We supply builders of optical measuring cells, who fit our machines into their own products. They need a six-axis industrial robot arm that stands on the cell floor and carries an optical scanner round a workpiece. Staff now move the scanner by hand, and no two measurements are taken from the same places.

The scanner weighs 12 kg. It is held by its top face, which has four M8 threads on 110 × 60 mm and two 6 mm dowel holes 110 mm apart. Its centre of mass lies 120 mm ahead of that face's middle and 150 mm below it. Builders also fit other tools, so the tool face must follow the standard.

The cell runs three shifts indoors at 10 to 40 °C. Workpieces bring in chips, coolant drips and oil mist. The scanner's cable must follow every turn without catching or wearing through, and the cables to the wrist must be replaceable without unbolting a joint. The arm must hold its pose when power is cut, and know its position when power returns.

The builder provides a controller in a separate cabinet, with 200 V three-phase servo outputs, and four M20 floor anchors on a 424 mm square.

| Need | Target or limit |
|---|---|
| Load on the tool face | 20 kg, centre 100 mm ahead of it |
| Reach, upright axis to wrist centre | 1,811 mm |
| Wrist height, 1,300 mm from the upright axis | 500 to 2,000 mm above floor |
| Repeatability | ±0.1 mm |
| Speed, first three axes | at least 150°/s |
| Speed, fourth and fifth / sixth | at least 320 / 480°/s |
| Turn about the upright axis / roll of the tool | ±150° / ±240° |
| Fixed footprint | 550 × 550 mm |
| Mass from the floor up, scanner included | 370 kg |
| Tool face | ISO 9409-1-80-6-M8 |
| Volume | 1,500 a year |

**Design reasoning**

**What the outstretched arm asks**

The worst static case is the arm level at full reach with 20 kg on the flange. I estimate 32 kg for the upper arm, 32 for the elbow, 20 for the forearm and 5 for the head. With the load, their moments about the shoulder add up to about 1,120 N m, and about the elbow to 400 N m.

Acceleration adds to this. With the arm upright, the shoulder drive's peak of 3,200 N m pushes the turret sideways with 3,200 / 155 kg m² × 115 kg m = 2.4 kN. That acts 525 mm above the base's foot, so the foot must hold 3.2 + 2.4 × 0.525 = 4.5 kN m.

**Links and the height of the shoulder**

The shoulder axis sits 150 mm ahead of the upright axis. The upper arm is 790 mm long. The forearm runs 835 mm forward, on a line 250 mm above the elbow axis. Straightened, that gives 150 + 790 + √(835² + 250²) = 1,811.6 mm.

With the base on the floor, a wrist height of 2,000 mm at 1,300 mm out lies 1,870 mm from the shoulder, and the arm spans only 1,662. A 430 mm pedestal cuts the distance to 1,554 mm.

I considered a parallel linkage with the elbow drive down at the shoulder. It would take 14.5 kg off the elbow, or 112 N m off the shoulder. The shoulder drive can carry that, and a parallelogram stops short of 180° of travel. The direct joint gives 265°, and so more directions from which to view the part.

**Three large joints**

Each has a servo motor and a cycloidal reducer with its own main bearings.

- Upright axis: 12 N m motor, ratio 92/18 × (1 + 40 × 36/63) = 122. No weight acts on it. With about 195 kg m² outstretched, the 2,450 N m peak gives 12.6 rad/s².
- Shoulder: the same motor at 129 to 1, rated 1,310 N m at the joint against 1,120 needed.
- Elbow: 4.9 N m motor at 138 to 1, rated 570 N m against 400.

No weight takes up the play of the upright axis, so its gears are cut closer. The two meshes leave 0.08 and 0.06 mm, which is 0.3 minutes of arc, or 0.16 mm at full reach.

Two steel stops limit this axis at 173°. Peak torque puts 2,450 / 0.153 = 16 kN on a tongue of 30 × 18 mm, 26 mm above its foot: about 257 MPa. S355 yields at about 345. A crash at full speed, ½ × 195 × 3.4² = 1.1 kJ, bends the tongue; whether that spares the castings has to be worked out. The stop unscrews.

**A wrist with its middle left free**

Coaxial drive shafts would make a slim wrist, but they fill the centre where the cable should run. I put the fifth and sixth axes' motors in one side of the forearm and carry the head from that side on a crossed-roller bearing. The flange keeps a 48 mm passage.

The three wrist motors give 1.9 N m each. Spur and hypoid gears bring the fourth and fifth axes to 72 to 1, and with a bevel pair the sixth to 49.5 to 1. The gears lose about 40% of the power, so 86 N m remains on the fourth and fifth axes and 55 on the sixth. The 20 kg load needs 20 × 9.81 × 0.2 = 39 N m. The scanner with its bracket, 14 kg at 0.33 m, needs 45.

**Iron below, aluminium above**

Base and turret are sand-cast grey iron. Their weight doesn't load the shoulder drive. Upper arm, elbow, forearm and wrist are sand-cast A356. The upper arm in iron with the same 13 mm walls would add about 34 kg and 115 N m, over half of the 190 that the shoulder has to spare. In aluminium its waist sees about 20 MPa at peak torque.

Sand casting suits hollow bodies of this size at 1,500 a year. It asks for 1.5° of draft, core openings and 3 mm of stock on machined faces. Hubs, shafts and gears are turned steel, ground or hobbed where they run. Motor plates and the scanner bracket are milled from aluminium plate. The pedestal is laser-cut and bent S235, welded, then faced on top. The two deep motor covers are moulded ABS; the forearm's flat covers are cut sheet.

Motors, reducers, lapped gear pairs, bearings, seals, connectors and scanner are bought.

**Cables that twist**

The cables stand 360° of twist a metre. At the upright axis the wires hang loose for 487 mm, through a plastic liner and a rubber boot: 170° / 0.487 m = 349°/m. For the sixth axis, 764 mm gives 353°/m.

At the fourth axis only about 0.33 m of conduit lies between the point where it enters the gearbox and its clamp in the forearm. Fixed there, it would twist 600°/m. So the conduit enters through a small ball bearing and turns over its whole 1.03 m, at 194°/m.

Motor power and encoder signals enter through two connectors of different size behind the base, the scanner's cable through a third. Four C cells keep the encoders counting when power is off.

**Building and servicing it**

Base, reducer and turret go together first, then the shoulder drive, upper arm and elbow. The fourth axis's gearbox and the whole wrist are built on the bench. Harnesses are laid last, then the covers close. The wrist harness plugs in under the elbow cover and is clamped behind a hand hole in the forearm. Reamed 6 mm holes at each joint take a gauge for zeroing.

**Check against the brief**

- Load: met by the drives' ratings, with the margins above. The base reducer's bearings, 0.25 m below the shoulder axis and so under 3.2 + 2.4 × 0.25 = 3.8 kN m, and the bearings and gears of the other joints under peak loads, are to be checked against their makers' limits, then tested.
- Reach: met, 1,811 mm.
- Wrist height: met; at 1,300 mm out the wrist can rise to about 2,150 mm, and 500 mm lies 1,237 mm from the shoulder, within the span of 1,662.
- Repeatability: to be tested. Play in the upright axis's two gear meshes alone uses ±0.08 mm. The reducer's and the wrist's play must be added before release; past ±0.1, each pose must be approached from one side.
- Speed: met one axis at a time, at 195, 175, 180, 360, 360 and 550°/s. The fifth axis also turns the sixth's gears, by 33 motor turns to one. With the sixth at 480°/s, the fifth may run at only about 190°/s in the unfavourable direction. Whether scans need both at once is to be asked of the builder.
- Ranges: met by the bare arm, ±170° and ±270°. The controller must narrow them in poses where the scanner would touch arm or pedestal.
- Footprint: met, 480 × 480 mm, with holes for the M20 anchors. Across their diagonal, (3.2 + 2.4 × 0.955) / 0.6 = 9 kN can pull on one; the builder must confirm the floor.
- Mass: met, estimated at 327 kg.
- Tool face: met, with six M8 on an 80 mm circle, a 50 mm recess and an 8 mm dowel hole. The bracket fits the scanner's four threads and two dowel holes.
- Supply: met for the motors, which run on 200 V. The controller must also give 90 V for the brakes and 5 V for the encoders, to be agreed with the builder. The large motors draw 15 A at stall through 16 A contacts, so connector heating is to be tested.
- Holding without power: every motor has a brake. The shoulder's must hold 1,120 / 129 = 8.7 N m, to be tested.
- Position after power-up: met by battery-backed absolute encoders.
- Chips, drips and mist: to be tested. Gearboxes and forearm are sealed; the two moulded covers only shed. Under the elbow cover, the wrist harness's power and signal plugs and both plugs of the fourth axis's motor are open to mist and must become sealed ones.
- Scanner cable: to be tested. Its slack, about 0.2 m with the wrist straight, bows out beside the wrist and could catch; it needs a guard or retractor.
- Changing the wrist cables: access is there; the job itself is to be tested.
- Three shifts at 10 to 40 °C: gear life, cable life and motor heat under the covers are to be tested.
- Volume: the processes suit 1,500 a year; not costed.

design.py (build123d, millimetres) builds the pieces and their assembly, and ends with product, the parts list, where each made piece names the folder of its shop programs. Its other words: bodies: what moves as one, the first standing still; joins: how the copies of a body hold; joints: a tree, each at 0 in the pose drawn; couples: gears, screws, belts and cables; order: each copy with the way it comes from, and how far; show: about six seconds of the product at work; stands: false if it is held, hung or bolted down; mounted: what a wall, door or bench holds; yearly: how many are made in a year; spec: the ratings, loads, sizes and flows of such a product; drives: what moves each axis; tools: tool points with their payload; harnesses: wires and cables with their ends, holds and runs, cut to length. Part 1 of 6:

FILE: design.py
"""Six-axis hollow-wrist robot, 20 kg at 1,811 mm, on its pedestal, with an optical scanner."""

import math
from collections import namedtuple
from functools import cache

from build123d import *


# Each link is drawn at its own zero: x forward, y to the robot's left, z up.
# An outline is a list of corners (u, v, radius); turned steps are (diameter, height at which the step ends).

Screws = namedtuple("Screws", "points size length grip")  # grip: from the joint face to the head
# sunk: how deep they are pressed into the first piece; plain: how many are round. One round dowel or a pilot centres a joint, and the others are diamond dowels, which only clock it.
Dowels = namedtuple("Dowels", "points diameter length sunk plain", defaults=[1])
Key = namedtuple("Key", "width length shaft_depth hub_depth")
Motor = namedtuple("Motor", "square flange pilot pilot_height screws collar shaft reach key key_at stator brake length plug faces seal")
Reducer = namedtuple("Reducer", "outer body flange length carrier bore pin_circle crank_circle crank post sun planet case_screws output_screws o_ring case_dowel output_dowels")
Pinion = namedtuple("Pinion", "motor gear sleeve sleeve_end teeth_from teeth_to screw")
Retainer = namedtuple("Retainer", "bearing seal outer thickness screws")


class Ring(namedtuple("Ring", "bore outer width")):
    """As a bearing, it is pressed onto its journal (m5) and into its seat (N6); where the second ring can't be reached by the press, that one slides (g5, H6)."""

    @property
    def press(self):
        return 0.02 if self.bore > 30 else 0.01

    @property
    def journal(self):
        return round(self.bore + self.press, 2)

    @property
    def seat(self):
        return round(self.outer - self.press, 2)

    @property
    def sliding_journal(self):
        return round(self.bore - 0.01, 2)

    @property
    def sliding_seat(self):
        return round(self.outer + self.press, 2)


def circle(diameter, count, start=0):
    return polar(diameter, [start + 360 * k / count for k in range(count)])


def polar(diameter, angles):
    return tuple((diameter / 2 * math.cos(math.radians(a)), diameter / 2 * math.sin(math.radians(a))) for a in angles)


def grid(us, vs):
    return tuple((u, v) for u in us for v in vs)


def box(u0, u1, v0, v1, radius):
    return ((u0, v0, radius), (u1, v0, radius), (u1, v1, radius), (u0, v1, radius))


def square(side, radius):
    return box(-side / 2, side / 2, -side / 2, side / 2, radius)


def leg(hypotenuse, other):
    return math.sqrt(hypotenuse**2 - other**2)


CENTRE = ((0, 0),)

# ---------------------------------------------------------------- axes
SHOULDER_X, SHOULDER_Z = 150, 525
UPPER_ARM = 790
ELBOW_RISE = 250
FOREARM = 835
FLANGE_X = 100
POSE = {"J1": -88, "J2": -39, "J3": -73, "J4": 13, "J5": -35, "J6": -16}  # J3 counts from the upper arm
LIMITS = {"J1": (-170, 170), "J2": (-100, 160), "J3": (-80, 185), "J4": (-200, 200), "J5": (-140, 140), "J6": (-270, 270)}

# ---------------------------------------------------------------- workshop standards
# Cap screws are of class 10.9, on hardened washers. Screws and nuts on metal are set in thread locker, which also seals those whose threads lie inside a seal.
PITCH = {3: 0.5, 4: 0.7, 5: 0.8, 6: 1, 8: 1.25, 10: 1.5, 12: 1.75, 14: 2, 16: 2}
CAP_HEAD = {3: (5.5, 2.5), 4: (7, 3), 5: (8.5, 4), 6: (10, 5), 8: (13, 6), 10: (16, 8), 12: (18, 10), 14: (21, 12), 16: (24, 14)}  # ISO 4762: head, key
CLEARANCE = {3: 3.4, 4: 4.5, 5: 5.5, 6: 6.6, 8: 9, 10: 11, 12: 13.5, 14: 15.5, 16: 17.5}
COUNTERBORE = {4: 8, 5: 9.5, 6: 11, 8: 14, 10: 17.5, 12: 19, 14: 25, 16: 32}
WASHERS = {5: Ring(5.3, 10, 1), 6: Ring(6.4, 12, 1.6), 10: Ring(10.5, 20, 2), 14: Ring(15, 28, 2.5)}  # ISO 7089
LEAD_IN = 0.5
PILOT_PLAY = 0.04
SEAT_PLAY = 0.01  # a keyed hub on its shaft
LARGE_PLAY = 0.1  # pilots in circle-milled bores
STOCK = 3  # on the machined faces of castings
HEADROOM = 10  # cleared above a machined face
DRAFT = math.tan(math.radians(1.5))
SHUT_OFF = math.tan(math.radians(3.2))  # the lean of faces on which a mould's halves shut
DRILL_POINT = 140
BACKLASH = 0.06
J1_BACKLASH = 0.02  # no weight takes up the play of the upright axis: its two meshes leave 0.3 minutes of arc
Gear = namedtuple("Gear", "module teeth backlash", defaults=[BACKLASH])
DOWEL_FIT, IRON_DOWEL_FIT = 0.02, 0.01  # reamed so much under or over; grey iron bears less
DIAMOND_DOWELS = {4: (8, 1.2), 6: (7, 1.6), 10: (14, 2.5), 12: (16, 3)}  # diameter: length of the round shank, width of the head's two lands
DIAMOND_FIT, DIAMOND_NECK = 0.01, 0.5  # the head is ground so much smaller (g6), past a neck of this length for the wheel
ZERO_HOLE, ZERO_HOLE_DEPTH = 6, 6  # one each side of every joint: a two-pin gauge enters both at the axis's zero
EYEBOLT_12, EYEBOLT_10 = Screws(CENTRE, 12, 20.5, 0), Screws(CENTRE, 10, 17, 0)  # DIN 580, screwed in for lifting only
EYEBOLT_SEAT = 32
PLUG, PLUG_PITCH, PLUG_LENGTH, PLUG_SEAT = 10, 1, 8, 17  # DIN 908 M10x1
O_RING_CORD, O_RING_GROOVE = 2, (1.6, 2.7)  # on a spigot; groove: depth, width
FACE_CORD, FACE_GROOVE = 2.5, (2, 3)  # between two faces
CORNER_CORD, CORNER_BEVEL, CORNER_HEIGHT = 1.5, 2.1, 0.6  # at the foot of a spigot, in the bevel of its bore

# ---------------------------------------------------------------- motors, reducers and gears
KEY_6, KEY_5, KEY_4 = Key(6, 25, 3.5, 2.8), Key(5, 16, 3, 2.3), Key(4, 10, 2.5, 1.8)  # DIN 6885 A
LARGE_MOTOR = Motor(130, 14, 110, 5, Screws(circle(145, 4, 45), 8, 30, 14), 8, 19, 40, KEY_6, 22.5, 140, 195, 235, 28, "+Y", Ring(25, 40, 7))
MEDIUM_MOTOR = Motor(100, 10, 95, 5, Screws(circle(115, 4, 45), 8, 25, 10), 7, 14, 31, KEY_5, 18, 105, 147, 182, 21, "+Y", Ring(19, 32, 7))
SMALL_MOTOR = Motor(60, 7, 50, 5, Screws(circle(70, 4, 45), 5, 16, 7), 19, 12, 32, KEY_4, 24, 76, 104, 125, 11, "-Y", Ring(15, 26, 7))
POST_ANGLES, DOWEL_ANGLES = (40, 80, 160, 200, 280, 320), (60, 180, 300)
PINS, PIN_RADIUS, ECCENTRIC = 40, 3, 1.2
CRANK_GEAR_GAP, CRANK_GEAR_WIDTH = 2, 10
J1_REDUCER = Reducer(250, 214, (8, 55), 70, 190, 80, 196, 148.5, 16, 22, Gear(1.5, 63, J1_BACKLASH), Gear(1.5, 36, J1_BACKLASH),
                     Screws(circle(232, 12, 15), 8, 55, 38), Screws(polar(146, POST_ANGLES), 14, 45, 26), 115,
                     Dowels(polar(232, [180]), 6, 24, 14, plain=0), Dowels(polar(146, DOWEL_ANGLES), 12, 32, 16, plain=0))
J2_REDUCER = Reducer(244, 200, (11, 33), 70, 170, 32, 178, 105, 20, 26, Gear(1.25, 20), Gear(1.25, 64),
                     Screws(circle(222, 12, 15), 10, 30, 11), Screws(polar(120, POST_ANGLES), 14, 45, 26), 40,
                     Dowels(polar(222, [180]), 6, 24, 14, plain=0), Dowels(polar(120, DOWEL_ANGLES), 12, 32, 16, plain=0))
J3_REDUCER = Reducer(190, 156, (10, 28), 58, 134, 26, 140, 84, 16, 20, Gear(1, 19), Gear(1, 65),
                     Screws(circle(172, 12, 15), 8, 25, 9), Screws(polar(96, POST_ANGLES), 10, 40, 22), 40,
                     Dowels(polar(172, [180]), 6, 24, 14, plain=0), Dowels(polar(96, DOWEL_ANGLES), 10, 28, 14, plain=0))
CENTRE_WHEEL = Gear(2, 92, J1_BACKLASH)
J1_PINION = Pinion(LARGE_MOTOR, Gear(2, 18, J1_BACKLASH), 30, 47, 52, 72, Screws(CENTRE, 6, 50, 0))
J2_PINION = Pinion(LARGE_MOTOR, J2_REDUCER.sun, 30, 47, 60, 72, Screws(CENTRE, 6, 50, 0))
J3_PINION = Pinion(MEDIUM_MOTOR, J3_REDUCER.sun, 24, 38, 50, 62, Screws(CENTRE, 5, 45, 0))
SPUR_PINION, SPUR_WHEEL, SPUR_WIDTH, SPUR_BORE = Gear(0.8, 28), Gear(0.8, 56), 10, 12
SPUR_CENTRES = (SPUR_PINION.teeth + SPUR_WHEEL.teeth) * SPUR_PINION.module / 2
CLIP_12, CLIP_60, BORE_CLIP_42 = Ring(11.5, 15.5, 1), Ring(57, 66, 2), Ring(38, 44.5, 1.75)  # circlips, as fitted
# Radii of the ring's teeth and of the pinion; a ring tooth's share of the pitch at foot and crest; the turn that centres the mesh; the pinion's shank, and where it flares.
Hypoid = namedtuple("Hypoid", "teeth starts offset inner outer tip root widths phase shank flare")
J4_HYPOID = Hypoid(36, 1, 36, 53, 68, 9.2, 6, (0.9, 0.18), -1, 12.8, 62)
J5_HYPOID = Hypoid(36, 1, -33, 41, 51, 9.1, 6.5, (0.9, 0.21), 2, 12.8, 44)
J6_HYPOID = Hypoid(33, 2, 20, 25, 34, 7.5, 5.5, (0.85, 0.17), -5, 14.8, 49)
BEVEL_PINION, BEVEL_WHEEL, BEVEL_FACE = Gear(2, 30), Gear(2, 45), 10

# ---------------------------------------------------------------- bearings and seals
CENTRE_BEARING, TUBE_SEAL = Ring(60, 78, 10), Ring(58, 80, 8)
J4_BEARING, J4_SEAL = Ring(100, 150, 20), Ring(115, 135, 10)
TAIL_BEARING, TAIL_SEAL = Ring(70, 90, 10), Ring(68, 85, 10)
WRIST_BEARING, WRIST_SEAL = Ring(70, 100, 13), Ring(80, 95, 8)
PINION_BEARING, SHAFT_BEARING = Ring(20, 42, 15), Ring(15, 28, 7)  # 32004 X, 6902
PLATE_SEAL, CASE_SEAL = Ring(15, 24, 7), Ring(18, 30, 7)  # where the J6 drive shaft leaves the grease of the wrist and of its gear case
PLATE_TRACK, CASE_TRACK, SEAL_GAP = 14.9, 17.9, 0.5  # h11, ground under the journal and the bar beside them
CUP_WIDTH, CUP_SHOULDER, CONE_SHOULDER = 12, 37, 26
CUP_SETBACK = PINION_BEARING.width - CUP_WIDTH
PASSAGE, PASSAGE_SEAL = 48, Ring(52, 62, 8)
BEARING_EDGE = 0.3
SPIGOT, RETAINER_GAP = 2, 0.2  # a retainer's spigot clamps the outer ring; its flange stays clear
SEAT_BEVEL = CORNER_BEVEL - RETAINER_GAP
SHIM = 1  # a pack, made up at assembly to set a gear's backlash or a bearing pair's preload
SHIM_20, SHIM_70, SHIM_100 = Ring(20, 28, SHIM), Ring(70, 80, SHIM), Ring(100, 120, SHIM)
J4_RETAINER = Retainer(J4_BEARING, J4_SEAL, 184, 10, Screws(circle(168, 8, 22.5), 6, 16, 3.5))
WRIST_RETAINER = Retainer(WRIST_BEARING, WRIST_SEAL, 122, 8, Screws(circle(111, 8, 22.5), 4, 12, 3.5))
# A hypoid pinion runs in two tapered roller bearings, back to back in a cartridge. One shim sets its depth, the other the preload that its nut pulls up.
PINION_SPACER_LENGTH, PINION_COLLAR = 15, 3
PINION_STACK = 2 * PINION_BEARING.width + PINION_SPACER_LENGTH + SHIM
PINION_NUT, PINION_THREAD = Ring(10, 16, 5), 7  # ISO 4035
CARTRIDGE_BORE, CARTRIDGE_DEPTH, CARTRIDGE_FLANGE = 48, 30, square(50, 5)  # depth: from the flange to the first cone's back
CARTRIDGE_SCREWS = Screws(grid((-20.5, 20.5), (-20.5, 20.5)), 4, 16, 5)

# ---------------------------------------------------------------- pedestal
PEDESTAL_HEIGHT, PEDESTAL_SIDE, PEDESTAL_WALL, PEDESTAL_BEND = 430, 380, 5, 8
PEDESTAL_TOP_PLATE, PEDESTAL_TOP_THICK, PEDESTAL_ISLAND = 20, 19, 118  # faced after welding, but for an island under the hollow base
PEDESTAL_FOOT, PEDESTAL_FOOT_THICK = 480, 15
FLOOR_HOLES, FLOOR_HOLE = grid((-212, 212), (-212, 212)), 22
PEDESTAL_OPENING = 220

# ---------------------------------------------------------------- base
FOOT, FOOT_THICK, FOOT_WAIST = 343, 24, 312
ANCHOR_SCREWS = Screws(grid((-150, 150), (-150, 150)), 16, 40, 22)
ANCHOR_DOWELS = Dowels(((110, 155), (-110, -155)), 12, 32, 17)
BASE_TOP, BASE_WALL, BASE_CEILING = 238, 13, 207
BASE_ROWS = ((20, 300, 75), (226, 272, 104), (BASE_TOP + STOCK, 258, 104))  # height, side, corner radius
J1_SEAT = 235
SUMP, SUMP_FLOOR, DRAIN_AT, DRAIN_Z = 110, 232, (-15, 48), 226  # under the J1 reducer
J1_STOP_RADIUS, J1_ZERO_X = 153, 12
J1_STOP_WIDTH, J1_STOP_LENGTH, J1_STOP_SUNK, J1_STOP_CORNER = 30, 88, 22, 8
J1_TONGUE_THICK, J1_TONGUE_HEIGHT, J1_TONGUE_FILLET = 18, 48, 4
J1_STOP_SCREWS = Screws(grid((0,), (-30, 30)), 12, 25, 8)
PANEL_X, PANEL_THICK = -168, 5
PANEL_OUTLINE, PANEL_WINDOW = box(-93, 93, 32, 198, 8), box(-78, 78, 49, 186, 8)
PANEL_SCREWS = Screws(grid((-85, 85), (42, 115, 188)), 5, 12, PANEL_THICK)
POWER_SOCKET_AT, SIGNAL_SOCKET_AT, BATTERY_AT, SCANNER_SOCKET_AT = (-12, 70), (-53, 142), (40, 140), (62, 72)
Bulkhead = namedtuple("Bulkhead", "length cutout screws contacts")
POWER_BULKHEAD = Bulkhead(113, box(-43, 43, -17.5, 17.5, 3), Screws(grid((-51.5, 51.5), (-16, 16)), 4, 10, 5), grid(range(-36, 37, 8), range(-9, 10, 6)))  # size 16 B
SIGNAL_BULKHEAD = Bulkhead(80, box(-26, 26, -17.5, 17.5, 3), Screws(grid((-35, 35), (-16, 16)), 4, 10, 5), grid(range(-9, 10, 6), range(-10, 11, 4)))  # size 6 B
EARTH_STUDS = ((-20, 99), (14, 99))
EARTH_TERMINAL = Screws(((70, 16),), 6, 16, 0)  # for the cell's own protective conductor
BATTERY_CASE, BATTERY_SCREWS = 60, Screws(grid((-33, 33), (-33, 33)), 4, 10, 5)
CELL, CELL_LENGTH = 26, 50  # IEC R14
CONTACT_SPRING, CONTACT_PRELOAD, CONTACT_STRIP = Ring(5.2, 6.8, 5), 0.3, 0.5
CONTACT_FREE = 9  # the springs are drawn as fitted; the shortest R14 cell, 48.6, still squeezes them 2.6
BRACKET_THICK, BRACKET_BEND = 5, 5
EARTH_LUG = 1
BASE_CLIP_Z, TURRET_CLIP_Z = 80, 565  # the harness twists between them
HANGER_SEAT, HANGER_Y = BASE_CEILING + STOCK, (34, 58)
HANGER_SCREWS = Screws(grid((-32, -4), (sum(HANGER_Y) / 2,)), 5, 12, BRACKET_THICK)
BASE_BRACKET_SCREWS = Screws(grid((-4,), (118, 158)), 5, 10, BRACKET_THICK)
BOARD_SIZE, BOARD_THICK, BOARD_AT, BOARD_SPACER = (64, 48), 1.6, (-62, 140), 10
BOARD_HOLES = grid((-27, 27), (-19, 19))

# ---------------------------------------------------------------- turret
TURRET_BOTTOM = J1_SEAT + J1_REDUCER.flange[1]
TURRET_PARTING = -40
DECK = 412
J1_MOTOR_ANGLE = 100
J1_VENT_Z = 380  # grease that is pumped in below covers both gear stages and the centre bearings before it comes out here
J1_MOTOR_AT = polar(CENTRE_WHEEL.module * (CENTRE_WHEEL.teeth + J1_PINION.gear.teeth), [J1_MOTOR_ANGLE])[0]
J2_OUTPUT_Y = -108
J2_CASE_Y = J2_OUTPUT_Y + J2_REDUCER.flange[1]
J2_MOTOR_Y, SHOULDER_COVER_Y = 35, 33
SHOULDER_RADIUS = 125
TABLE_ROWS = ((-142, 58, 36, 340), (-112, 114, 76, 376), (TURRET_PARTING, 149, 116, 384), (40, 145, 113, 382), (100, 114, 86, 380), (140, 70, 52, 378))  # y, half length below, above, top
SHOULDER_ROWS = (
    (TURRET_PARTING, ((30, 296, 8), (174, 296, 20), (277, 470, 110), (277, 577, 120), (203, 652, 120), (97, 652, 120), (23, 577, 120), (23, 470, 110))),
    (-12, ((46, 297, 8), (172, 297, 20), (263, 470, 30), (263, 586, 30), (222, 630, 30), (93, 630, 50), (44, 580, 50), (42, 470, 50))),
    (SHOULDER_COVER_Y, ((78, 299, 8), (170, 299, 20), (259, 471, 20), (259, 581, 20), (219, 624, 20), (100, 624, 20), (76, 598, 20), (75, 470, 20))))
NOSE_X, NOSE_Y = 178, (-87, 82)  # the nose spreads at its foot, round the seat of the J1 stop
NOSE_FLANK = ((92, 292, 3), (165.5, 292, 3), (215, 387, 4), (191, 387, 4), (170, 346, 8), (92, 346, 4))
NOSE_FRONT = ((20, 280, 0), (NOSE_Y[1], 280, 0), (NOSE_Y[1], 322, 20), (56, 392, 0), (20, 392, 0))
BUFFER_LAND = ((92, 296, 3), (162, 296, 3), (142, 357, 4), (92, 357, 4))  # the J2 buffer meets its slope at 162 degrees
SHOULDER_COVER_OUTLINE = ((-100, 392, 24), (210, 392, 20), (257, 472, 16), (257, 580, 16), (224, 618, 10), (205, 626, 10), (184, 656, 22), (-100, 656, 40))
SHOULDER_COVER_END, SHOULDER_COVER_BEVEL = 280, 24
COVER_WALL, COVER_FILLET, COVER_EAR = 3, 2, Ring(6.6, 22, 6)  # the fillet is one wall larger outside
DECK_WINDOW, DECK_WINDOW_END = box(-106, J1_MOTOR_AT[0] + 73, 386, DECK + 6, 0), J1_MOTOR_AT[1] + 71  # in the cover, round the J1 motor's deck
SHOULDER_COVER_SCREWS = Screws(((246, 605), (-108, 440)), 5, 16, COVER_EAR.width)
COVER_FRONT_X, COVER_FRONT_SCREWS = SHOULDER_COVER_OUTLINE[2][0], Screws(grid((46,), (520, 552)), 4, 12, COVER_WALL - 0.2)
COVER_CHIN_SCREW = COVER_FRONT_SCREWS._replace(points=((46, 46),))  # up the slope under the cover's front
TUBE_BORE, TUBE_PILOT, TUBE_FLANGE, TUBE_END, TUBE_TOP = 50, 65, 88, 220, DECK + 4
# The harness twists in a plastic liner and, above the deck, in a boot that sheds chips and liquid; the turret's clamp closes the boot's neck on it
LINER_BORE, LINER_SEAT, LINER_SUNK, LINER_FIT, LINER_Z, LINER_MOUTH = 44, 54, 20, 0.1, (205, 440), (1.5, 10)
BOOT_Z, BOOT_WALL, BOOT_STRETCH = (420, 444, TURRET_CLIP_Z - 20, TURRET_CLIP_Z + 9), 2.5, 0.5  # ends of cuff, cone and neck
BOOT_CLAMP_Z, BOOT_CLAMP_BAND, BOOT_CLAMP_ANGLE = 426, (9, 0.7), 225
TUBE_SEAT, TUBE_FLANGE_THICK, TUBE_O_RING_Z = 394, 14, 389
TUBE_SCREWS = Screws(polar(75, (70, 170, 270)), 4, 25, DECK - TUBE_SEAT)
SUN_Z, WHEEL_Z, CENTRE_NECK = (306, 318), (343, 359), 90
TURRET_BRACKET_SCREWS = Screws(grid((-82, -56), (-6,)), 5, 12, BRACKET_THICK)
LOOP_CLIP_AT, LOOP_CLIP_ANGLE = (-40, -178, 306), -25
TURRET_EYES = ((SHOULDER_X, 14, 623.5), (-68, -71, 414))

# ---------------------------------------------------------------- upper arm
J3_OUTPUT_Y = -88
ARM_ROWS = ((20, -180, -112, 114, 22), (140, -212, -112, 94, 28), (290, -224, -122, 72, 26), (430, -224, -124, 67, 26),
            (560, -223, -116, 68, 26), (670, -200, -92, 77, 24), (775, -156, -91, 86, 20))  # z, outer y, inner y, half width, corner radius
ARM_WALL, ARM_HOLLOW = 13, (100, 710)
ARM_HUBS = ((0, 122, J2_OUTPUT_Y, -186, 80, J2_REDUCER), (UPPER_ARM, 92, J3_OUTPUT_Y, -162, 62, J3_REDUCER))  # z, radius, seat y, outer y, recess radius
ARM_CORE_HOLES, ARM_CORE_HOLE = (310, 480, 600), 34
J3_DOG_ANGLE, J3_DOG_REACH, J3_DOG_Y = 46.5, 163, (-104, -62)  # angle: from the arm to the elbow's lug when a buffer touches
ARM_RAIL_Y, ARM_RAIL = -228, (185, 615)
ARM_CLIPS_Z = (205, 595)
ARM_EARTH_SCREW = Screws(((-30, 197),), 5, 10, EARTH_LUG)
ARM_COVER_Z, ARM_COVER_WIDTH, ARM_COVER_HEIGHT, ARM_COVER_BRIM, ARM_COVER_THICK = (245, 555), 44, 28, 80, 1.5
ARM_COVER_SCREWS = Screws(grid((-33, 33), (270, 530)), 5, 12, ARM_COVER_THICK)
J2_STOP_Z, STOP_BLOCK_X, STOP_BLOCK_Y, STOP_BLOCK_WIDTH = 185, (-38, 30), (-105, -47), 44
BUFFER_Y, BUFFER, BUFFER_STUD = -67, Ring(0, 40, 30), 23
STOP_BLOCK_SCREWS = Screws(grid((-27, 12), (J2_STOP_Z - 12, J2_STOP_Z + 12)), 8, 65, 49)

# ---------------------------------------------------------------- elbow
J3_CASE_Y = J3_OUTPUT_Y + J3_REDUCER.flange[1]
J3_MOTOR_Y = 33
ELBOW_COVER_Y = J3_MOTOR_Y + STOCK
ELBOW_PARTING = -44
SHELF = 104
ELBOW_OUTLINE = ((-92, -108, 22), (88, -108, 22), (106, -70, 14), (218, -70, 14), (218, SHELF + 5, 3), (-92, SHELF + 5, 20))
ELBOW_POCKET, ELBOW_POCKET_FLOOR = ((94, -56, 10), (178, -56, 10), (205, -29, 10), (205, 85, 10), (94, 85, 10)), -43  # the J4 motor drops into it to come out
ELBOW_COVER_OUTLINE = ((-52, -104, 14), (50, -104, 14), (96, -66, 14), (184, -66, 14), (214, -36, 14), (214, 102, 18), (-56, 102, 14), (-88, 70, 14), (-88, -68, 14))
ELBOW_COVER_END, ELBOW_COVER_STEP, ELBOW_COVER_BEVEL = 238, (90, 205), 12
HARNESS_SLOT_X, HARNESS_SLOT_END = (1, 31), 112  # the wrist harness leaves the cover here
ELBOW_COVER_SCREWS = Screws(((-76, -91), (-78, 91), (205, -56), (76, -93)), 5, 16, COVER_EAR.width)
ELBOW_GLAND_AT, GLAND_THREAD, ELBOW_EYE = (180, 58), 32, (-65, -10)
# A lug on the casing carries a buffer on each side. The upper arm's dog meets them 1 degree past J3's range; at full speed it presses them in by a third
J3_LUG_ANGLE, J3_LUG_RADII, J3_LUG_THICK, J3_LUG_Y, J3_LUG_BOSS = 37.5, (100, 150), 30, -89, (111, 79)
J3_BUFFER_WIDTH, J3_BUFFER_HEIGHT, J3_BUFFER_SCREWS = 25, 40, Screws(grid((-15, 15), (0,)), 6, 16, 4)
ELBOW_CLIP_AT, SADDLE_AT, SADDLE_ANGLE = (68, 72), (-4, 170), 125
LOOP_BRACKET = ((-50, -32, 6), (-18, -32, 6), (-18, 125, 20), (28, 174, 6), (12, 196, 6), (-50, 152, 20))  # carries the J4 loop over the cover
LOOP_BRACKET_SCREWS = Screws(grid((-34,), (-20, 20)), 6, 16, BRACKET_THICK)
PLATE = 10  # motor plates
J4_FOOT, J4_FOOT_THICK = box(38, 212, -48, 76, 4), 16
J4_FOOT_SCREWS = Screws(grid((50, 202), (-34, 16)), 10, 45, PLATE + J4_FOOT_THICK)
J4_DOWELS = Dowels(((50, -9), (202, -9)), 6, 24, 7)
J4_REAR, J4_FRONT, J4_RADIUS = 72, 174, 95
J4_PINION_X, J4_PINION_SHOULDER = 126, 71  # shoulder: from the ring's axis
J4_MOTOR_X = 132
J4_MOTOR_AT = (J4_MOTOR_X, J4_HYPOID.offset - leg(SPUR_CENTRES, J4_MOTOR_X - J4_PINION_X))
J4_COVER, J4_COVER_PILOT, J4_COVER_THICK = 170, 140, 9
J4_COVER_SCREWS = Screws(circle(156, 6), 5, 12, 3.5)
J4_HUB_BORE, J4_HUB_END, J4_HUB_BARREL, TAIL_BEARING_X = 60, 63, 74, 75
GROMMET, GROMMET_LIP, SWIVEL_BEARING = Ring(22, 30, 7), Ring(22, 34, 2.5), Ring(30, 42, 7)  # the grommet turns with the conduit, in a sealed 6806 that closes the J4 cover
SWIVEL_SHARE = 0.7  # the loop outside is this share of the conduit's length, and takes as much of J4's twist
ROOT_X, ROOT_PILOT, ROOT_PILOT_LENGTH = 188, 72, 5
FOREARM_SCREWS, FOREARM_DOWELS = Screws(circle(86, 8, 22.5), 6, 60, 46), Dowels(circle(86, 2, 135), 6, 24, 15, plain=0)
J4_RING_SCREWS, J4_RING_DOWELS = Screws(circle(86, 4), 5, 25, 13.5), Dowels(circle(86, 2, 45), 6, 24, 12, plain=0)
SIGHT_GLASS_AT, SIGHT_GLASS = (104, 250), 20

# ---------------------------------------------------------------- forearm and wrist, from the wrist centre
FOREARM_ROOT = ROOT_X - FOREARM
WRIST_JOINT = -139
FOREARM_END = WRIST_JOINT - PLATE
FOREARM_ROWS = ((FOREARM_ROOT - 2 * STOCK, -64, 64, 64, 58), (-612, -64, 66, 65, 58), (-555, -61, 102, 69, 44), (-490, -56, 136, 73, 14),
                (-400, -50, 136, 73, 12), (-280, -44, 136, 73, 12), (FOREARM_END + 2 * STOCK, -42, 136, 73, 12))  # x, right y, left y, half height, corner radius
FOREARM_ROOM = ((-622, -33, 33, 33, 29), (-596, -53, 60, 56, 50), (-555, -52, 90, 61, 38), (-490, -48, 124, 65, 22),
                (-400, -42, 128, 65, 22), (-280, -36, 128, 65, 22), (FOREARM_END + 40, -34, 128, 65, 22))
FOREARM_STEP_X, SIDE_ARM_Y, FOREARM_WALL = -275, 47, 7
FOREARM_COVER_Y, FOREARM_WINDOW = 133, box(-476, -200, -46, 46, 14)
FOREARM_COVER_OUTLINE, FOREARM_COVER_THICK = box(-488, -188, -61, 61, 16), 3
GASKET_THICK, GASKET_FITTED = 2, 1.3  # closed-cell nitrile sponge, ASTM D1056 2B2: soft enough that the covers lie flat between their screws
FOREARM_COVER_SCREWS = Screws(grid((-473, -383, -293, -203), (-54, 54)), 4, 12, FOREARM_COVER_THICK + GASKET_FITTED)
HAND_HOLE_Y, HAND_HOLE_WINDOW, HAND_HOLE_OUTLINE = -60, box(-500, -390, -46, 46, 14), box(-514, -376, -61, 61, 16)  # in the right side, over the harness clamp
HAND_HOLE_SCREWS = FOREARM_COVER_SCREWS._replace(points=grid((-497, -445, -393), (-54, 54)))
FOREARM_CLIP_X, BRANCH_CLIP_AT = -452, (-302, 36)
CONDUIT_THREAD, GUIDE_BORE = 32, 26  # the guide's wiper, which closes the gap round the conduit, is left out
WRIST_FLANGE_Y, WRIST_FLANGE_Z = (45, 141), 87
WRIST_SCREWS = Screws(grid((62, 124), (-78, 78)), 6, 35, PLATE + 12)
WRIST_DOWELS = Dowels(grid((93,), (-78, 78)), 6, 24, 7)
WRIST_RADIUS, WRIST_INNER_Y, WRIST_OUTER_Y, WRIST_CHAMBER = 66, 71, 135, 104
SPUR_BOX, SPUR_BOX_Y, SPUR_ROOM = box(WRIST_JOINT + 4, -82, -67.5, 67.5, 6), 56, box(63, 132.5, -56, 60.5, 10.5)
WRIST_COVER, WRIST_COVER_THICK, WRIST_COVER_RECESS, WRIST_RECESS_DEPTH = 128, 8, box(-49, 49, -25, 25, 22), 6
WRIST_COVER_SCREWS = Screws(circle(117, 6), 4, 10, 3.5)
J5_PINION_Y, J6_PINION_Y, MOTOR_Y, DRIVE_SHAFT_Y, WRIST_PINION_SHOULDER = 104, 105, 92, 78, 59
J5_PINION_AT, J6_PINION_AT = (J5_PINION_Y, -J5_HYPOID.offset), (J6_PINION_Y, -J6_HYPOID.offset)
J5_MOTOR_AT = (MOTOR_Y, J5_PINION_AT[1] - leg(SPUR_CENTRES, J5_PINION_Y - MOTOR_Y))
DRIVE_SHAFT_AT = (DRIVE_SHAFT_Y, J6_PINION_AT[1] - leg(SPUR_CENTRES, J6_PINION_Y - DRIVE_SHAFT_Y))
J6_MOTOR_AT = (MOTOR_Y, DRIVE_SHAFT_AT[1] + leg(SPUR_PINION.teeth * SPUR_PINION.module, MOTOR_Y - DRIVE_SHAFT_Y))
J6_SPUR_X = -WRIST_PINION_SHOULDER - PINION_STACK  # front face of the J6 spur pair in the wrist housing
GEAR_CASE_X, GEAR_CASE_THICK, GEAR_CASE_LEDGE_Y = -280, 48, 110
REAR_BEARING_SUNK = CASE_SEAL.width + 2 * SEAL_GAP
J6_MOTOR_X = GEAR_CASE_X - GEAR_CASE_THICK
GEAR_CASE_OUTLINE = ((59, -61, 8), (122, -61, 15), (122, 11, 4), (GEAR_CASE_LEDGE_Y, 11, 5.5), (GEAR_CASE_LEDGE_Y, 60, 7), (59, 60, 9))  # 3 or more inside the forearm's core
PILLAR, PILLAR_SEAT, PILLARS = 10, 2, ((69, 50), (101, 52), (100, -54))
FRONT_PILLAR_SCREWS, BONDED_SEAL = Screws(PILLARS, 4, 16, 4.5), Ring(4.5, 7, 1)
REAR_PILLAR_SCREWS = Screws(PILLARS, 4, 45, 35)
HEAD_REAR, HEAD_FRONT, HEAD_RADIUS = 2, 75, 61
HEAD_HUB_Y, HEAD_HUB_RADIUS, HEAD_HUB_PILOT = 52, 54, 68
J5_HUB_SCREWS, J5_HUB_DOWEL = Screws(polar(92, (52, 103, 154, 206, 257, 308)), 5, 12, 4.5), Dowels(polar(92, [180]), 6, 24, 15, plain=0)
J5_RING_SCREWS, J5_RING_DOWELS = Screws(circle(56, 8, 22.5), 5, 16, 4), Dowels(circle(56, 2), 6, 24, 15, plain=0)
BEVEL_WHEEL_SCREWS, BEVEL_WHEEL_DOWELS = Screws(circle(61, 8, 22.5), 4, 25, 17), Dowels(circle(61, 2), 4, 16, 8, plain=0)
FLANGE, FLANGE_THICK, FLANGE_RECESS = 100, 16, (50, 6)  # ISO 9409-1-80-6-M8
TOOL_SCREWS, TOOL_DOWEL = Screws(circle(80, 6), 8, 16, 8), Dowels(polar(80, [90]), 8, 20, 12)

# ---------------------------------------------------------------- scanner and its bracket, from the flange
TOOL_PLATE, TOOL_PLATE_THICK = ((-55, -52, 48), (55, -52, 48), (44, 66, 6), (-44, 66, 6)), 16
CENTRING, CENTRING_SUNK = Ring(42, FLANGE_RECESS[0] - 0.02, 10), 4.5
BEAM_OUTLINE, BEAM_Z = ((TOOL_PLATE_THICK, -44, 2), (270, -44, 24), (270, 44, 24), (TOOL_PLATE_THICK, 44, 2)), (46, 66)
BEAM_SCREWS, BEAM_DOWELS = Screws(grid((-32, 0, 32), (56,)), 8, 25, 7), Dowels(grid((-16, 16), (56,)), 6, 24, 14)
SCANNER_X = 190
SCANNER_SCREWS = Screws(grid((SCANNER_X - 55, SCANNER_X + 55), (-30, 30)), 8, 25, 11)
SCANNER_DOWELS = Dowels(grid((SCANNER_X - 55, SCANNER_X + 55), (0,)), 6, 24, 16)
TOOL_GLAND_THREAD = 25
PROJECTOR_HALF = 90
POD_SPREAD, POD_TOE_IN, POD_AT, POD_SIZE = 143, 8, (118, -126), (134, 180, 165)  # size: width, height, length

# ---------------------------------------------------------------- harness bundles
MAIN_BUNDLE, ARM_BUNDLE, ELBOW_BUNDLE, WRIST_BUNDLE, BRANCH_BUNDLE, CONDUIT = 25, 19, 14, 22, 10, 17  # each is wrapped up to this size where it is clamped
BOOT_CUFF, BOOT_NECK = LINER_SEAT - BOOT_STRETCH, round(MAIN_BUNDLE + 2 * BOOT_WALL)
CLIP_WALL, CLIP_FOOT = 2.8, 2


# ================================================================ planes, outlines and lofts

WAYS = {"+X": (1, 0, 0), "-X": (-1, 0, 0), "+Y": (0, 1, 0), "-Y": (0, -1, 0), "+Z": (0, 0, 1), "-Z": (0, 0, -1)}
ACROSS = {"X": ("+Y", "+Z"), "Y": ("+X", "+Z"), "Z": ("+X", "+Y")}


class Side(namedtuple("Side", "way level centre", defaults=[(0, 0)])):
    """A face square to an axis that looks along way; points on it are given in the other two axes, from its centre."""

    @property
    def out(self):
        return Vector(WAYS[self.way])

    def point(self, u=0, v=0, above=0):
        across, up = (Vector(WAYS[w]) for w in ACROSS[self.way[1]])
        return Vector(WAYS["+" + self.way[1]]) * self.level + across * (self.centre[0] + u) + up * (self.centre[1] + v) + self.out * above

    def plane(self, u=0, v=0, above=0):
        return Plane(self.point(u, v, above), x_dir=WAYS[ACROSS[self.way[1]][0]], z_dir=self.out)

    def place(self, u=0, v=0, above=0):
        return Location(self.plane(u, v, above))

    def raised(self, height):
        return self._replace(level=self.level + (height if self.way[0] == "+" else -height))

    def flipped(self):
        return self._replace(way=("-" if self.way[0] == "+" else "+") + self.way[1])


class Slant(namedtuple("Slant", "frame side")):
    """A side in a frame that is turned against the piece's axes."""

    way = None

    @property
    def out(self):
        return Plane(self.place()).z_dir

    def point(self, *where):
        return self.place(*where).position

    def place(self, *where):
        return self.frame * self.side.place(*where)


TOP = Side("+Z", 0)


def corner_arcs(outline):
    """Start, middle and end of each rounded corner."""
    points = [Vector(u, v) for u, v, _ in outline]
    arcs = []
    for k, (corner, (_, _, radius)) in enumerate(zip(points, outline)):
        back, on = (points[k - 1] - corner).normalized(), (points[(k + 1) % len(points)] - corner).normalized()
        half = math.radians(back.get_angle(on)) / 2
        middle = corner + (back + on).normalized() * radius * (1 / math.sin(half) - 1) if radius else corner
        arcs.append([(p.X, p.Y) for p in (corner + back * radius / math.tan(half), middle, corner + on * radius / math.tan(half))])
    return arcs


def wire_on(side, outline):
    arcs = [[side.point(*p) for p in arc] for arc in corner_arcs(outline)]
    edges = []
    for arc, following, (_, _, radius) in zip(arcs, arcs[1:] + arcs[:1], outline):
        if radius:
            edges.append(Edge.make_three_point_arc(*arc))
        edges.append(Edge.make_line(arc[2], following[0]))
    return Wire(edges)


def inset(outline, distance, tighter=0):
    """An anticlockwise outline with its sides moved in, and its outer corners so much tighter."""
    points = [Vector(u, v) for u, v, _ in outline]
    moved = []
    for k, (corner, (_, _, radius)) in enumerate(zip(points, outline)):
        come, go = (corner - points[k - 1]).normalized(), (points[(k + 1) % len(points)] - corner).normalized()
        point = corner + Vector(-come.Y - go.Y, come.X + go.X) * distance / (1 + come.dot(go))
        moved.append((point.X, point.Y, radius - math.copysign(1, come.cross(go).Z) * tighter))
    return moved


def prism(side, outline, height):
    return Solid.extrude(Face(wire_on(side, outline)), side.out * height)


def stack(axis, rows, smooth=False):
    """A loft through rows of (level, outline) along an axis."""
    return Solid.make_loft([wire_on(Side("+" + axis, level), outline) for level, outline in rows], ruled=not smooth)


def drafted(axis, outline, low, parting, high):
    """A block that has this outline at the parting and narrows from it both ways."""
    return stack(axis, [(level, inset(outline, abs(level - parting) * DRAFT)) for level in sorted({low, min(max(parting, low), high), high})])


def round_body(side, profile):
    """A solid of revolution about the side's axis, through (radius, height above the side)."""
    plane = side.plane()
    section = Face(Wire.make_polygon([plane.origin + plane.x_dir * r + plane.z_dir * h for r, h in profile]))
    return Solid.revolve(section, 360, Axis(plane.origin, plane.z_dir))


def barrel(axis, centre, profile):
    """A full solid of revolution through (radius, level)."""
    ends = [(0, profile[0][1])] * bool(profile[0][0]), [(0, profile[-1][1])] * bool(profile[-1][0])
    return round_body(Side("+" + axis, 0, centre), [*ends[0], *profile, *ends[1]])


def lying(axis, centre, profile, pull):
    """A barrel whose axis lies in the parting at 0: its end faces lean in from there."""
    reach = max(profile)[0] + 1
    ranges = {axis: (profile[0][1], profile[-1][1]), **{way[1]: (middle - 2 * reach, middle + 2 * reach) for way, middle in zip(ACROSS[axis], centre)}}
    us, vs = (ranges[way[1]] for way in ACROSS[pull])
    return barrel(axis, centre, profile) & drafted(pull, box(*us, *vs, 0), -reach, 0, reach)


def evenly(rows, start, end, count):
    """Rows at even steps, on curves that pass through the given ones without overshooting."""
    rates = [[(v - u) / (b[0] - a[0]) for u, v in zip(a, b)] for a, b in zip(rows, rows[1:])]
    slopes = [rates[0], *([2 * p * q / (p + q) if p * q > 0 else 0 for p, q in zip(a, b)] for a, b in zip(rates, rates[1:])), rates[-1]]
    for step in range(count):
        level = start + (end - start) * step / (count - 1)
        k = min(sum(row[0] <= level for row in rows), len(rows) - 1) - 1
        span = rows[k + 1][0] - rows[k][0]
        t = (level - rows[k][0]) / span
        yield [(1 - t) ** 2 * ((1 + 2 * t) * a + t * span * p) + t * t * ((3 - 2 * t) * b + (t - 1) * span * q)
               for a, b, p, q in zip(rows[k], rows[k + 1], slopes[k], slopes[k + 1])]


def limb(axis, rows, span=None, count=16):
    """A flowing limb through rows (level, y0, y1, half, corner radius); its flanks lean in from the parting."""
    sections = []
    for level, y0, y1, half, radius in evenly(rows, *(span or (rows[0][0], rows[-1][0])), count):
        lean = half * DRAFT
        outline = [(y1, 0, 0), (y1 - lean, half, radius), (y0 + lean, half, radius), (y0, 0, 0), (y0 + lean, -half, radius), (y1 - lean, -half, radius)]
        sections.append((level, outline if axis == "X" else [(v, u, r) for u, v, r in outline]))
    return stack(axis, sections, smooth=True)


# ================================================================ machined features


class Facing(namedtuple("Facing", "name side us vs")):
    """An open flat face."""

    def cutters(self):
        return [prism(self.side, box(*self.us, *self.vs, 0), HEADROOM)]


class Pocket(namedtuple("Pocket", "name side outline depth")):
    def cutters(self):
        return [prism(self.side.raised(-self.depth), self.outline, self.depth + 1)]


class Bore(namedtuple("Bore", "name side steps cored bevel", defaults=[0, LEAD_IN])):
    """A stepped seat with a lead-in: steps are (diameter, depth); cored is the opening that is there before."""

    def cutters(self):
        mouth = self.steps[0][0] / 2 + self.bevel
        profile, top = [(0, 0), (mouth, 0)], self.bevel
        for diameter, depth in self.steps:
            profile += [(diameter / 2, -top), (diameter / 2, -depth)]
            top = depth
        return [round_body(self.side, [*profile, (0, -top)])]


class Spot(namedtuple("Spot", "name side diameter cored", defaults=[0])):
    """A round flat face."""

    def cutters(self):
        return [Solid.make_cylinder(self.diameter / 2, HEADROOM, self.side.plane())]


class Channel(namedtuple("Channel", "name side bore outline", defaults=[None])):
    """The groove for an O-ring of this bore in a face: round, or along an outline of the same length."""

    @property
    def middle(self):
        """The level of the ring's centre line."""
        return self.side.raised(FACE_CORD / 2 - FACE_GROOVE[0])

    def line(self, side, out=0):
        return wire_on(side, inset(self.outline, -out, -out)) if self.outline else Wire.make_circle((self.bore + FACE_CORD) / 2 + out, side.plane())

    def cutters(self):
        depth, width = FACE_GROOVE
        return [Solid.extrude(Face(self.line(self.side, width / 2), [self.line(self.side, -width / 2)]), self.side.out * -depth)]


class Holes(namedtuple("Holes", "name side points diameter depth kind pitch through point", defaults=["drilled", 0, 0, DRILL_POINT])):
    """Holes of one kind: drilled, flat (a counterbore), reamed or tapped; depth is that of the full diameter."""

    @property
    def drill(self):
        return {"tapped": round(self.diameter - self.pitch + 0.01, 1), "reamed": round(self.diameter - (0.2 if self.diameter < 13 else 0.5), 1)}.get(self.kind, self.diameter)

    @property
    def drilled_depth(self):
        return self.depth + {"tapped": 2 * self.pitch, "reamed": 1}.get(self.kind, 0)

    @property
    def tip(self):
        return 0 if self.kind == "flat" or self.drill > 25 else self.drill / 2 / math.tan(math.radians(self.point / 2))

    def cutters(self):
        profile = [(0, 0), (self.diameter / 2, 0), (self.diameter / 2, -self.depth)]
        if self.drill != self.diameter:
            profile += [(self.drill / 2, -self.depth), (self.drill / 2, -self.drilled_depth)]
        hole = round_body(TOP, [*profile, (0, -self.drilled_depth - self.tip)])
        return [self.side.place(*p) * hole for p in self.points]

    def threads(self):
        return [{"male": False, "d": self.diameter, "pitch": self.pitch, "from": list(self.side.point(*p)), "to": list(self.side.point(*p, -(self.through or self.depth)))}
                for p in self.points if self.kind == "tapped"]


def tapped(name, side, screws, through=0):
    """The threads for a set of screws, in the face that looks toward their heads."""
    pitch = PITCH[screws.size]
    return Holes(name, side, screws.points, screws.size, max(screws.length - screws.grip, through) + 2.5 * pitch, "tapped", pitch, through)


def cleared(name, side, screws, thickness, sunk=0):
    """Clearance holes through a flange from the heads' side, with counterbores if the heads are sunk."""
    counterbores = [Holes(name, side, screws.points, COUNTERBORE[screws.size], sunk, "flat")] if sunk else []
    return [*counterbores, Holes(name, side, screws.points, CLEARANCE[screws.size], thickness + 0.5)]


def tight_holes(side, dowels, through=0, fit=DOWEL_FIT):
    return Holes("dowels", side, dowels.points, round(dowels.diameter - fit, 2), (through or dowels.sunk) + 1, "reamed")


def free_holes(side, dowels, depth=0):
    return Holes("dowels", side, dowels.points, round(dowels.diameter + DOWEL_FIT, 2), (depth or dowels.length - dowels.sunk) + 1, "reamed")


def zero_hole(way, level, centre):
    return Holes("zero hole", Side(way, level, centre), CENTRE, ZERO_HOLE, ZERO_HOLE_DEPTH, "reamed")


def port(name, side, wall):
    """A spot-faced, tapped lubricant port that opens into a gear chamber."""
    thread = Holes(name, side, CENTRE, PLUG, wall if wall < 2 * PLUG else PLUG, "tapped", PLUG_PITCH, PLUG_LENGTH)
    return [Holes(name, side.raised(HEADROOM), CENTRE, PLUG_SEAT, HEADROOM, "flat"), *[Holes(name, side, CENTRE, thread.drill, wall)] * (wall > thread.depth), thread]


def machine(features):
    """Cuts the features from the part that is being built."""
    add([cutter for feature in features for cutter in feature.cutters()], mode=Mode.SUBTRACT)


def threads_of(features):
    return [thread for feature in features if isinstance(feature, Holes) for thread in feature.threads()]


class Turned(namedtuple("Turned", "start outside inside grooves mouth", defaults=[(), (), (LEAD_IN, LEAD_IN)])):
    """A turned piece along z from start: steps outside and inside, with a lead-in at each end and shoulder, and grooves (diameter, from, to); mouth: width and length of the lead-ins inside."""

    @property
    def end(self):
        return self.outside[-1][1]

    def contour(self, inside=False):
        steps, way, (wide, long) = (self.inside, -1, self.mouth) if inside else (self.outside, 1, (LEAD_IN, LEAD_IN))
        lengths = [b - a for a, b in zip([self.start, *(z for _, z in steps)], (z for _, z in steps))]
        points = []
        for k, (diameter, end) in enumerate(steps):
            radius = diameter / 2
            for z, near, along in ((end - lengths[k], k - 1, 1), (end, k + 1, -1)):
                free = not 0 <= near < len(steps) or way * (diameter - steps[near][0]) > 3 * LEAD_IN and lengths[near] > 2.5
                points += [(radius - way * wide, z), (radius, z + along * long)][::along] if free else [(radius, z)]
        return points

    def section(self):
        inside = self.contour(inside=True) or [(0, self.start), (0, self.end)]
        return Face(Wire.make_polygon([(r, 0, z) for r, z in self.contour() + inside[::-1]]))


def turn(shape):
    """Revolves a turned shape into the part that is being built."""
    revolve(shape.section(), Axis.Z)
    clear = max(shape.outside)[0]
    for diameter, z0, z1 in shape.grooves:
        add(round_body(TOP, [(diameter / 2, z0), (clear, z0), (clear, z1), (diameter / 2, z1)]), mode=Mode.SUBTRACT)


def o_ring_groove(diameter, z):
    return diameter - 2 * O_RING_GROOVE[0], z - O_RING_GROOVE[1] / 2, z + O_RING_GROOVE[1] / 2


def tip_diameter(gear):
    return gear.module * (gear.teeth + 2)


def flank(module, teeth, backlash):
    """Three points (radius, angle from the tooth's middle) of a 20 degree involute, and the root radius."""
    pitch_radius, pressure = module * teeth / 2, math.radians(20)
    base, root = pitch_radius * math.cos(pressure), pitch_radius - 1.25 * module
    half = (math.pi * module / 2 - backlash) / (2 * pitch_radius) + math.tan(pressure) - pressure
    radii = (max(base, root), pitch_radius, pitch_radius + module)
    return [(r, half - math.tan(math.acos(base / r)) + math.acos(base / r)) for r in radii], root


def gear_face(gear, z):
    """The section of a spur gear, with a tooth on +x."""
    points, root = flank(gear.module, gear.teeth, gear.backlash * gear.module)
    step = 2 * math.pi / gear.teeth

    def at(radius, angle):
        return Vector(radius * math.cos(angle), radius * math.sin(angle), z)

    edges = []
    for k in range(gear.teeth):
        rise, fall = [at(r, k * step - a) for r, a in points], [at(r, k * step + a) for r, a in points[::-1]]
        feet = [at(root, k * step + a) for a in (-points[0][1], points[0][1], step - points[0][1])]
        tooth = [Edge.make_three_point_arc(*rise), Edge.make_line(rise[2], fall[0]), Edge.make_three_point_arc(*fall)]
        if points[0][0] > root:
            tooth = [Edge.make_line(feet[0], rise[0]), *tooth, Edge.make_line(fall[2], feet[1])]
        edges += [*tooth, Edge.make_line(feet[1], feet[2])]
    return Face(Wire(edges))


def cut_teeth(gear, z0, z1):
    gaps = Face(Wire.make_circle(tip_diameter(gear) / 2 + 1, Plane.XY.offset(z0)), [gear_face(gear, z0).outer_wire()])
    extrude(gaps, z1 - z0, dir=(0, 0, 1), mode=Mode.SUBTRACT)


def blank_diameter(gear):
    """The hob tops the teeth, so the blank is a little over their tips."""
    return tip_diameter(gear) + 0.04

def cut_hub_keyway(key, bore, z0, z1):
    add(prism(Side("+Z", z0), box(0, bore / 2 + key.hub_depth, -key.width / 2, key.width / 2, 0), z1 - z0), mode=Mode.SUBTRACT)


def shaft_keyway(key, shaft, z):
    """A closed keyway on the +x side of a shaft along z."""
    return Pocket("keyway", Side("+X", shaft / 2), box(-key.width / 2, key.width / 2, z - key.length / 2, z + key.length / 2, key.width / 2 - 0.01), key.shaft_depth)


# ================================================================ castings
# Each has its body as cast, with stock on the faces that fit, its cores with their prints, and its machining.

J1_OUTPUT_FACE = Side("-Z", J1_SEAT)
PANEL_FACE = Side("-X", PANEL_X)
BASE_STOP_FACE = Side("+Z", BASE_TOP - J1_STOP_SUNK, (-J1_STOP_RADIUS, 0))
BASE_PORT, HANGER_FACE = Side("+Y", 132, (DRAIN_AT[0], DRAIN_Z)), Side("-Z", HANGER_SEAT)
TUBE_SEAL_Z = SUMP_FLOOR - TUBE_SEAL.width - 0.5


def j1_stop_seat(floor, run_out=0):
    """The pocket's ends take the blow, the screws only its moment."""
    x, y = (J1_STOP_WIDTH + LARGE_PLAY) / 2, (J1_STOP_LENGTH + LARGE_PLAY) / 2
    return [Pocket("stop seat", floor.raised(J1_STOP_SUNK), box(-x - run_out, x, -y, y, J1_STOP_CORNER - 0.5), J1_STOP_SUNK), tapped("stop screws", floor, J1_STOP_SCREWS)]


@cache
def base_body():
    edge, waist = FOOT / 2, FOOT_WAIST / 2
    quarter = ((edge, -75, 20), (waist, -55, 20), (waist, 55, 20), (edge, 75, 20), (edge, edge, 24))
    foot = [(u * c - v * s, u * s + v * c, r) for c, s in ((1, 0), (0, 1), (-1, 0), (0, -1)) for u, v, r in quarter]
    with BuildPart() as body:
        add(drafted("Z", foot, -STOCK, -STOCK, FOOT_THICK))
        add(stack("Z", [(z, square(side, radius)) for z, side, radius in BASE_ROWS]))
        add(stack("Z", [(-STOCK, box(PANEL_X - 6.8, -90, -100, 100, 4)), (204, box(PANEL_X - 2.8, -94, -95, 95, 4)),
                        (BASE_TOP + STOCK, box(PANEL_X - 2, -96, -82, 82, 4))]))  # frame for the panel and seat of the J1 stop
    return body.part


@cache
def base_cores():
    (_, low, low_radius), (_, high, high_radius) = BASE_ROWS[:2]
    with BuildPart() as core:
        add(stack("Z", [(-40, square(low - 2 * BASE_WALL, low_radius - BASE_WALL)), (-STOCK, square(low - 2 * BASE_WALL + 3, low_radius - BASE_WALL)),
                        (BASE_CEILING - 10, square(high - 2 * BASE_WALL + 3, high_radius - BASE_WALL)), (BASE_CEILING, square(high - 2 * BASE_WALL - 16, high_radius - BASE_WALL))]))
        add(prism(Side("-X", -100), PANEL_WINDOW, -PANEL_X - 100 + 1))
        add(barrel("Z", (0, 0), [(32, BASE_CEILING - 1), (30, BASE_TOP + 25)]))
    return core.part


def base_machining():
    below = Side("-Z", 0)
    screws = J1_REDUCER.output_screws
    return [
        Facing("mounting face", below, (PANEL_X - 7, 172), (-172, 172)),
        Holes("anchor holes", below, ANCHOR_SCREWS.points, CLEARANCE[16], FOOT_THICK + 1),
        free_holes(below, ANCHOR_DOWELS),
        Holes("reducer screws", J1_OUTPUT_FACE.raised(screws.grip + 4), screws.points, COUNTERBORE[14], 4, "flat"),
        Pocket("hanger seat", HANGER_FACE.raised(STOCK), box(-48, 26, HANGER_Y[0] - 4, HANGER_Y[1] + 4, 10.5), STOCK),
        tapped("hanger screws", HANGER_FACE, HANGER_SCREWS),
        Facing("top", Side("+Z", BASE_TOP), (PANEL_X - STOCK, 135), (-135, 135)),
        Bore("reducer pilot, sump and seal seat", Side("+Z", BASE_TOP),
             ((J1_REDUCER.carrier, BASE_TOP - J1_SEAT), (SUMP, BASE_TOP - SUMP_FLOOR), (TUBE_SEAL.outer, BASE_TOP - TUBE_SEAL_Z)), 60),
        Holes("sump outlet", Side("+Z", SUMP_FLOOR), (DRAIN_AT,), 8, SUMP_FLOOR - DRAIN_Z),
        Holes("reducer screws", J1_OUTPUT_FACE.flipped(), screws.points, CLEARANCE[14], screws.grip + 1),
        free_holes(J1_OUTPUT_FACE.flipped(), J1_REDUCER.output_dowels),
        Holes("anchor seats", Side("+Z", FOOT_THICK + 1), ANCHOR_SCREWS.points, COUNTERBORE[16], FOOT_THICK + 1 - ANCHOR_SCREWS.grip, "flat"),
        *j1_stop_seat(BASE_STOP_FACE, run_out=12),  # open to the rear, where the stop slides out
        Facing("panel face", PANEL_FACE, (-102, 102), (-4, BASE_TOP + 4)),
        tapped("panel screws", PANEL_FACE, PANEL_SCREWS),
        tapped("earth terminal", PANEL_FACE, EARTH_TERMINAL),
        *port("J1 grease drain", BASE_PORT, BASE_PORT.level - DRAIN_AT[1] + 1),
        zero_hole("+Y", 137, (J1_ZERO_X, 218)),
    ]


def make_base():
    with BuildPart() as base:
        add(base_body())
        add(base_cores(), mode=Mode.SUBTRACT)
        machine(base_machining())
    return base.part


SHOULDER = (SHOULDER_X, SHOULDER_Z)
J1_CASE_FACE = Side("-Z", TURRET_BOTTOM)
DECK_FACE, TUBE_SEAT_FACE = Side("+Z", DECK), Side("-Z", TUBE_SEAT)
J1_MOTOR_FACE = Side("+Z", DECK, J1_MOTOR_AT)
J2_CASE_FACE = Side("-Y", J2_CASE_Y, SHOULDER)
J2_MOTOR_FACE = Side("+Y", J2_MOTOR_Y, SHOULDER)
SHOULDER_COVER_FACE, COVER_LUG_FACE = Side("+Y", SHOULDER_COVER_Y), Side("+X", COVER_FRONT_X - COVER_WALL)
CHIN_FOOT, CHIN_TOP = (Vector(x, 0, z) for x, z, _ in SHOULDER_COVER_OUTLINE[1:3])
COVER_CHIN = Pos(CHIN_FOOT) * Rot(0, (CHIN_TOP - CHIN_FOOT).get_angle(TOP.out), 0)
CHIN_LUG_FACE = Slant(COVER_CHIN, Side("+X", -COVER_WALL))
TURRET_STOP_FACE = Side("-Z", TURRET_BOTTOM + J1_STOP_SUNK, (J1_STOP_RADIUS, 0))
TURRET_PORTS = (Side("+X", 265, (-28, SHOULDER_Z)), Side("+Y", 139, (61, 313)), Side("+Y", 175, (J1_MOTOR_AT[0], J1_VENT_Z)))


def clip_reach(bundle):
    """From the bundle in a P-clip to its screw."""
    return bundle / 2 + 8


def clip_screw(u, v, angle, bundle):
    """The screw of a P-clip whose bundle runs at this angle through u, v; it lies to the right of that way."""
    (du, dv), = polar(2 * clip_reach(bundle), [angle - 90])
    return Screws(((u + du, v + dv),), 5, 12, CLIP_FOOT)


LOOP_CLIP_SCREW = clip_screw(*LOOP_CLIP_AT[:2], LOOP_CLIP_ANGLE, ARM_BUNDLE)


@cache
def turret_body():
    def table_section(y, low, high, top):
        bottom = TURRET_BOTTOM - 6 + abs(y - TURRET_PARTING) * 0.02
        knee = top - 54 if top > 360 else 318
        return y, ((-low, bottom, 3), (low, bottom, 3), (low, knee, 14), (high, top, 14), (-high, top, 14), (-low, knee, 14))

    x, y = J1_MOTOR_AT
    ear_x, ear_z = SHOULDER_COVER_SCREWS.points[-1]
    with BuildPart() as body:
        add(stack("Y", [table_section(*row) for row in TABLE_ROWS]))
        add(stack("Y", [(-88, box(x - 66, x + 66, 312, DECK + 5, 6)), (TURRET_PARTING, box(x - 74, x + 74, 308, DECK + 6.5, 6)),
                        (y + 68, box(x - 68, x + 68, 313, DECK + 2.5, 6))]))  # deck for the J1 motor
        add(stack("Y", SHOULDER_ROWS))
        add(barrel("Y", SHOULDER, [(SHOULDER_RADIUS - 1.2, J2_CASE_Y - STOCK), (SHOULDER_RADIUS, TURRET_PARTING), (100, TURRET_PARTING + 10)]))
        add(drafted("Y", box(90, NOSE_X, TURRET_BOTTOM - 5.5, 309, 3), NOSE_Y[0], TURRET_PARTING, NOSE_Y[1]))
        add(drafted("Y", NOSE_FLANK, SHOULDER_COVER_Y - 1, SHOULDER_COVER_Y - 1, NOSE_Y[1] + 1) & prism(Side("+X", 0), NOSE_FRONT, COVER_FRONT_X))
        add(drafted("Y", BUFFER_LAND, NOSE_Y[0], TURRET_PARTING, TURRET_PARTING))
        add(drafted("Y", box(-72, -14, TURRET_BOTTOM - 6.5, LOOP_CLIP_AT[2] + 7, 5), -208, TURRET_PARTING, -100))  # lug for the harness
        add(drafted("Y", box(ear_x - 11, ear_x + 11, 340, ear_z + 11, 8), -44, TURRET_PARTING, SHOULDER_COVER_Y))  # bosses for the cover
        add(drafted("Y", box(ear_x, x - 60, 338, DECK - 2, 2), -43, TURRET_PARTING, SHOULDER_COVER_Y - 1))
        add(barrel("Y", SHOULDER_COVER_SCREWS.points[0], [(13, TURRET_PARTING), (11, SHOULDER_COVER_Y)]))
        add(drafted("Y", box(COVER_LUG_FACE.level - 16, COVER_LUG_FACE.level, 510, 562, 3), SHOULDER_COVER_Y - 2, SHOULDER_COVER_Y - 2, 54))
        add(COVER_CHIN * drafted("Y", box(-COVER_WALL - 16, -COVER_WALL, 32, 60, 3), SHOULDER_COVER_Y - 2, SHOULDER_COVER_Y - 2, 54))
        add(drafted("Y", box(SHOULDER_X - 68, SHOULDER_X + 68, SHOULDER_Z - 68, SHOULDER_Z + 68, 10), 20, 20, J2_MOTOR_Y + STOCK))
    return body.part
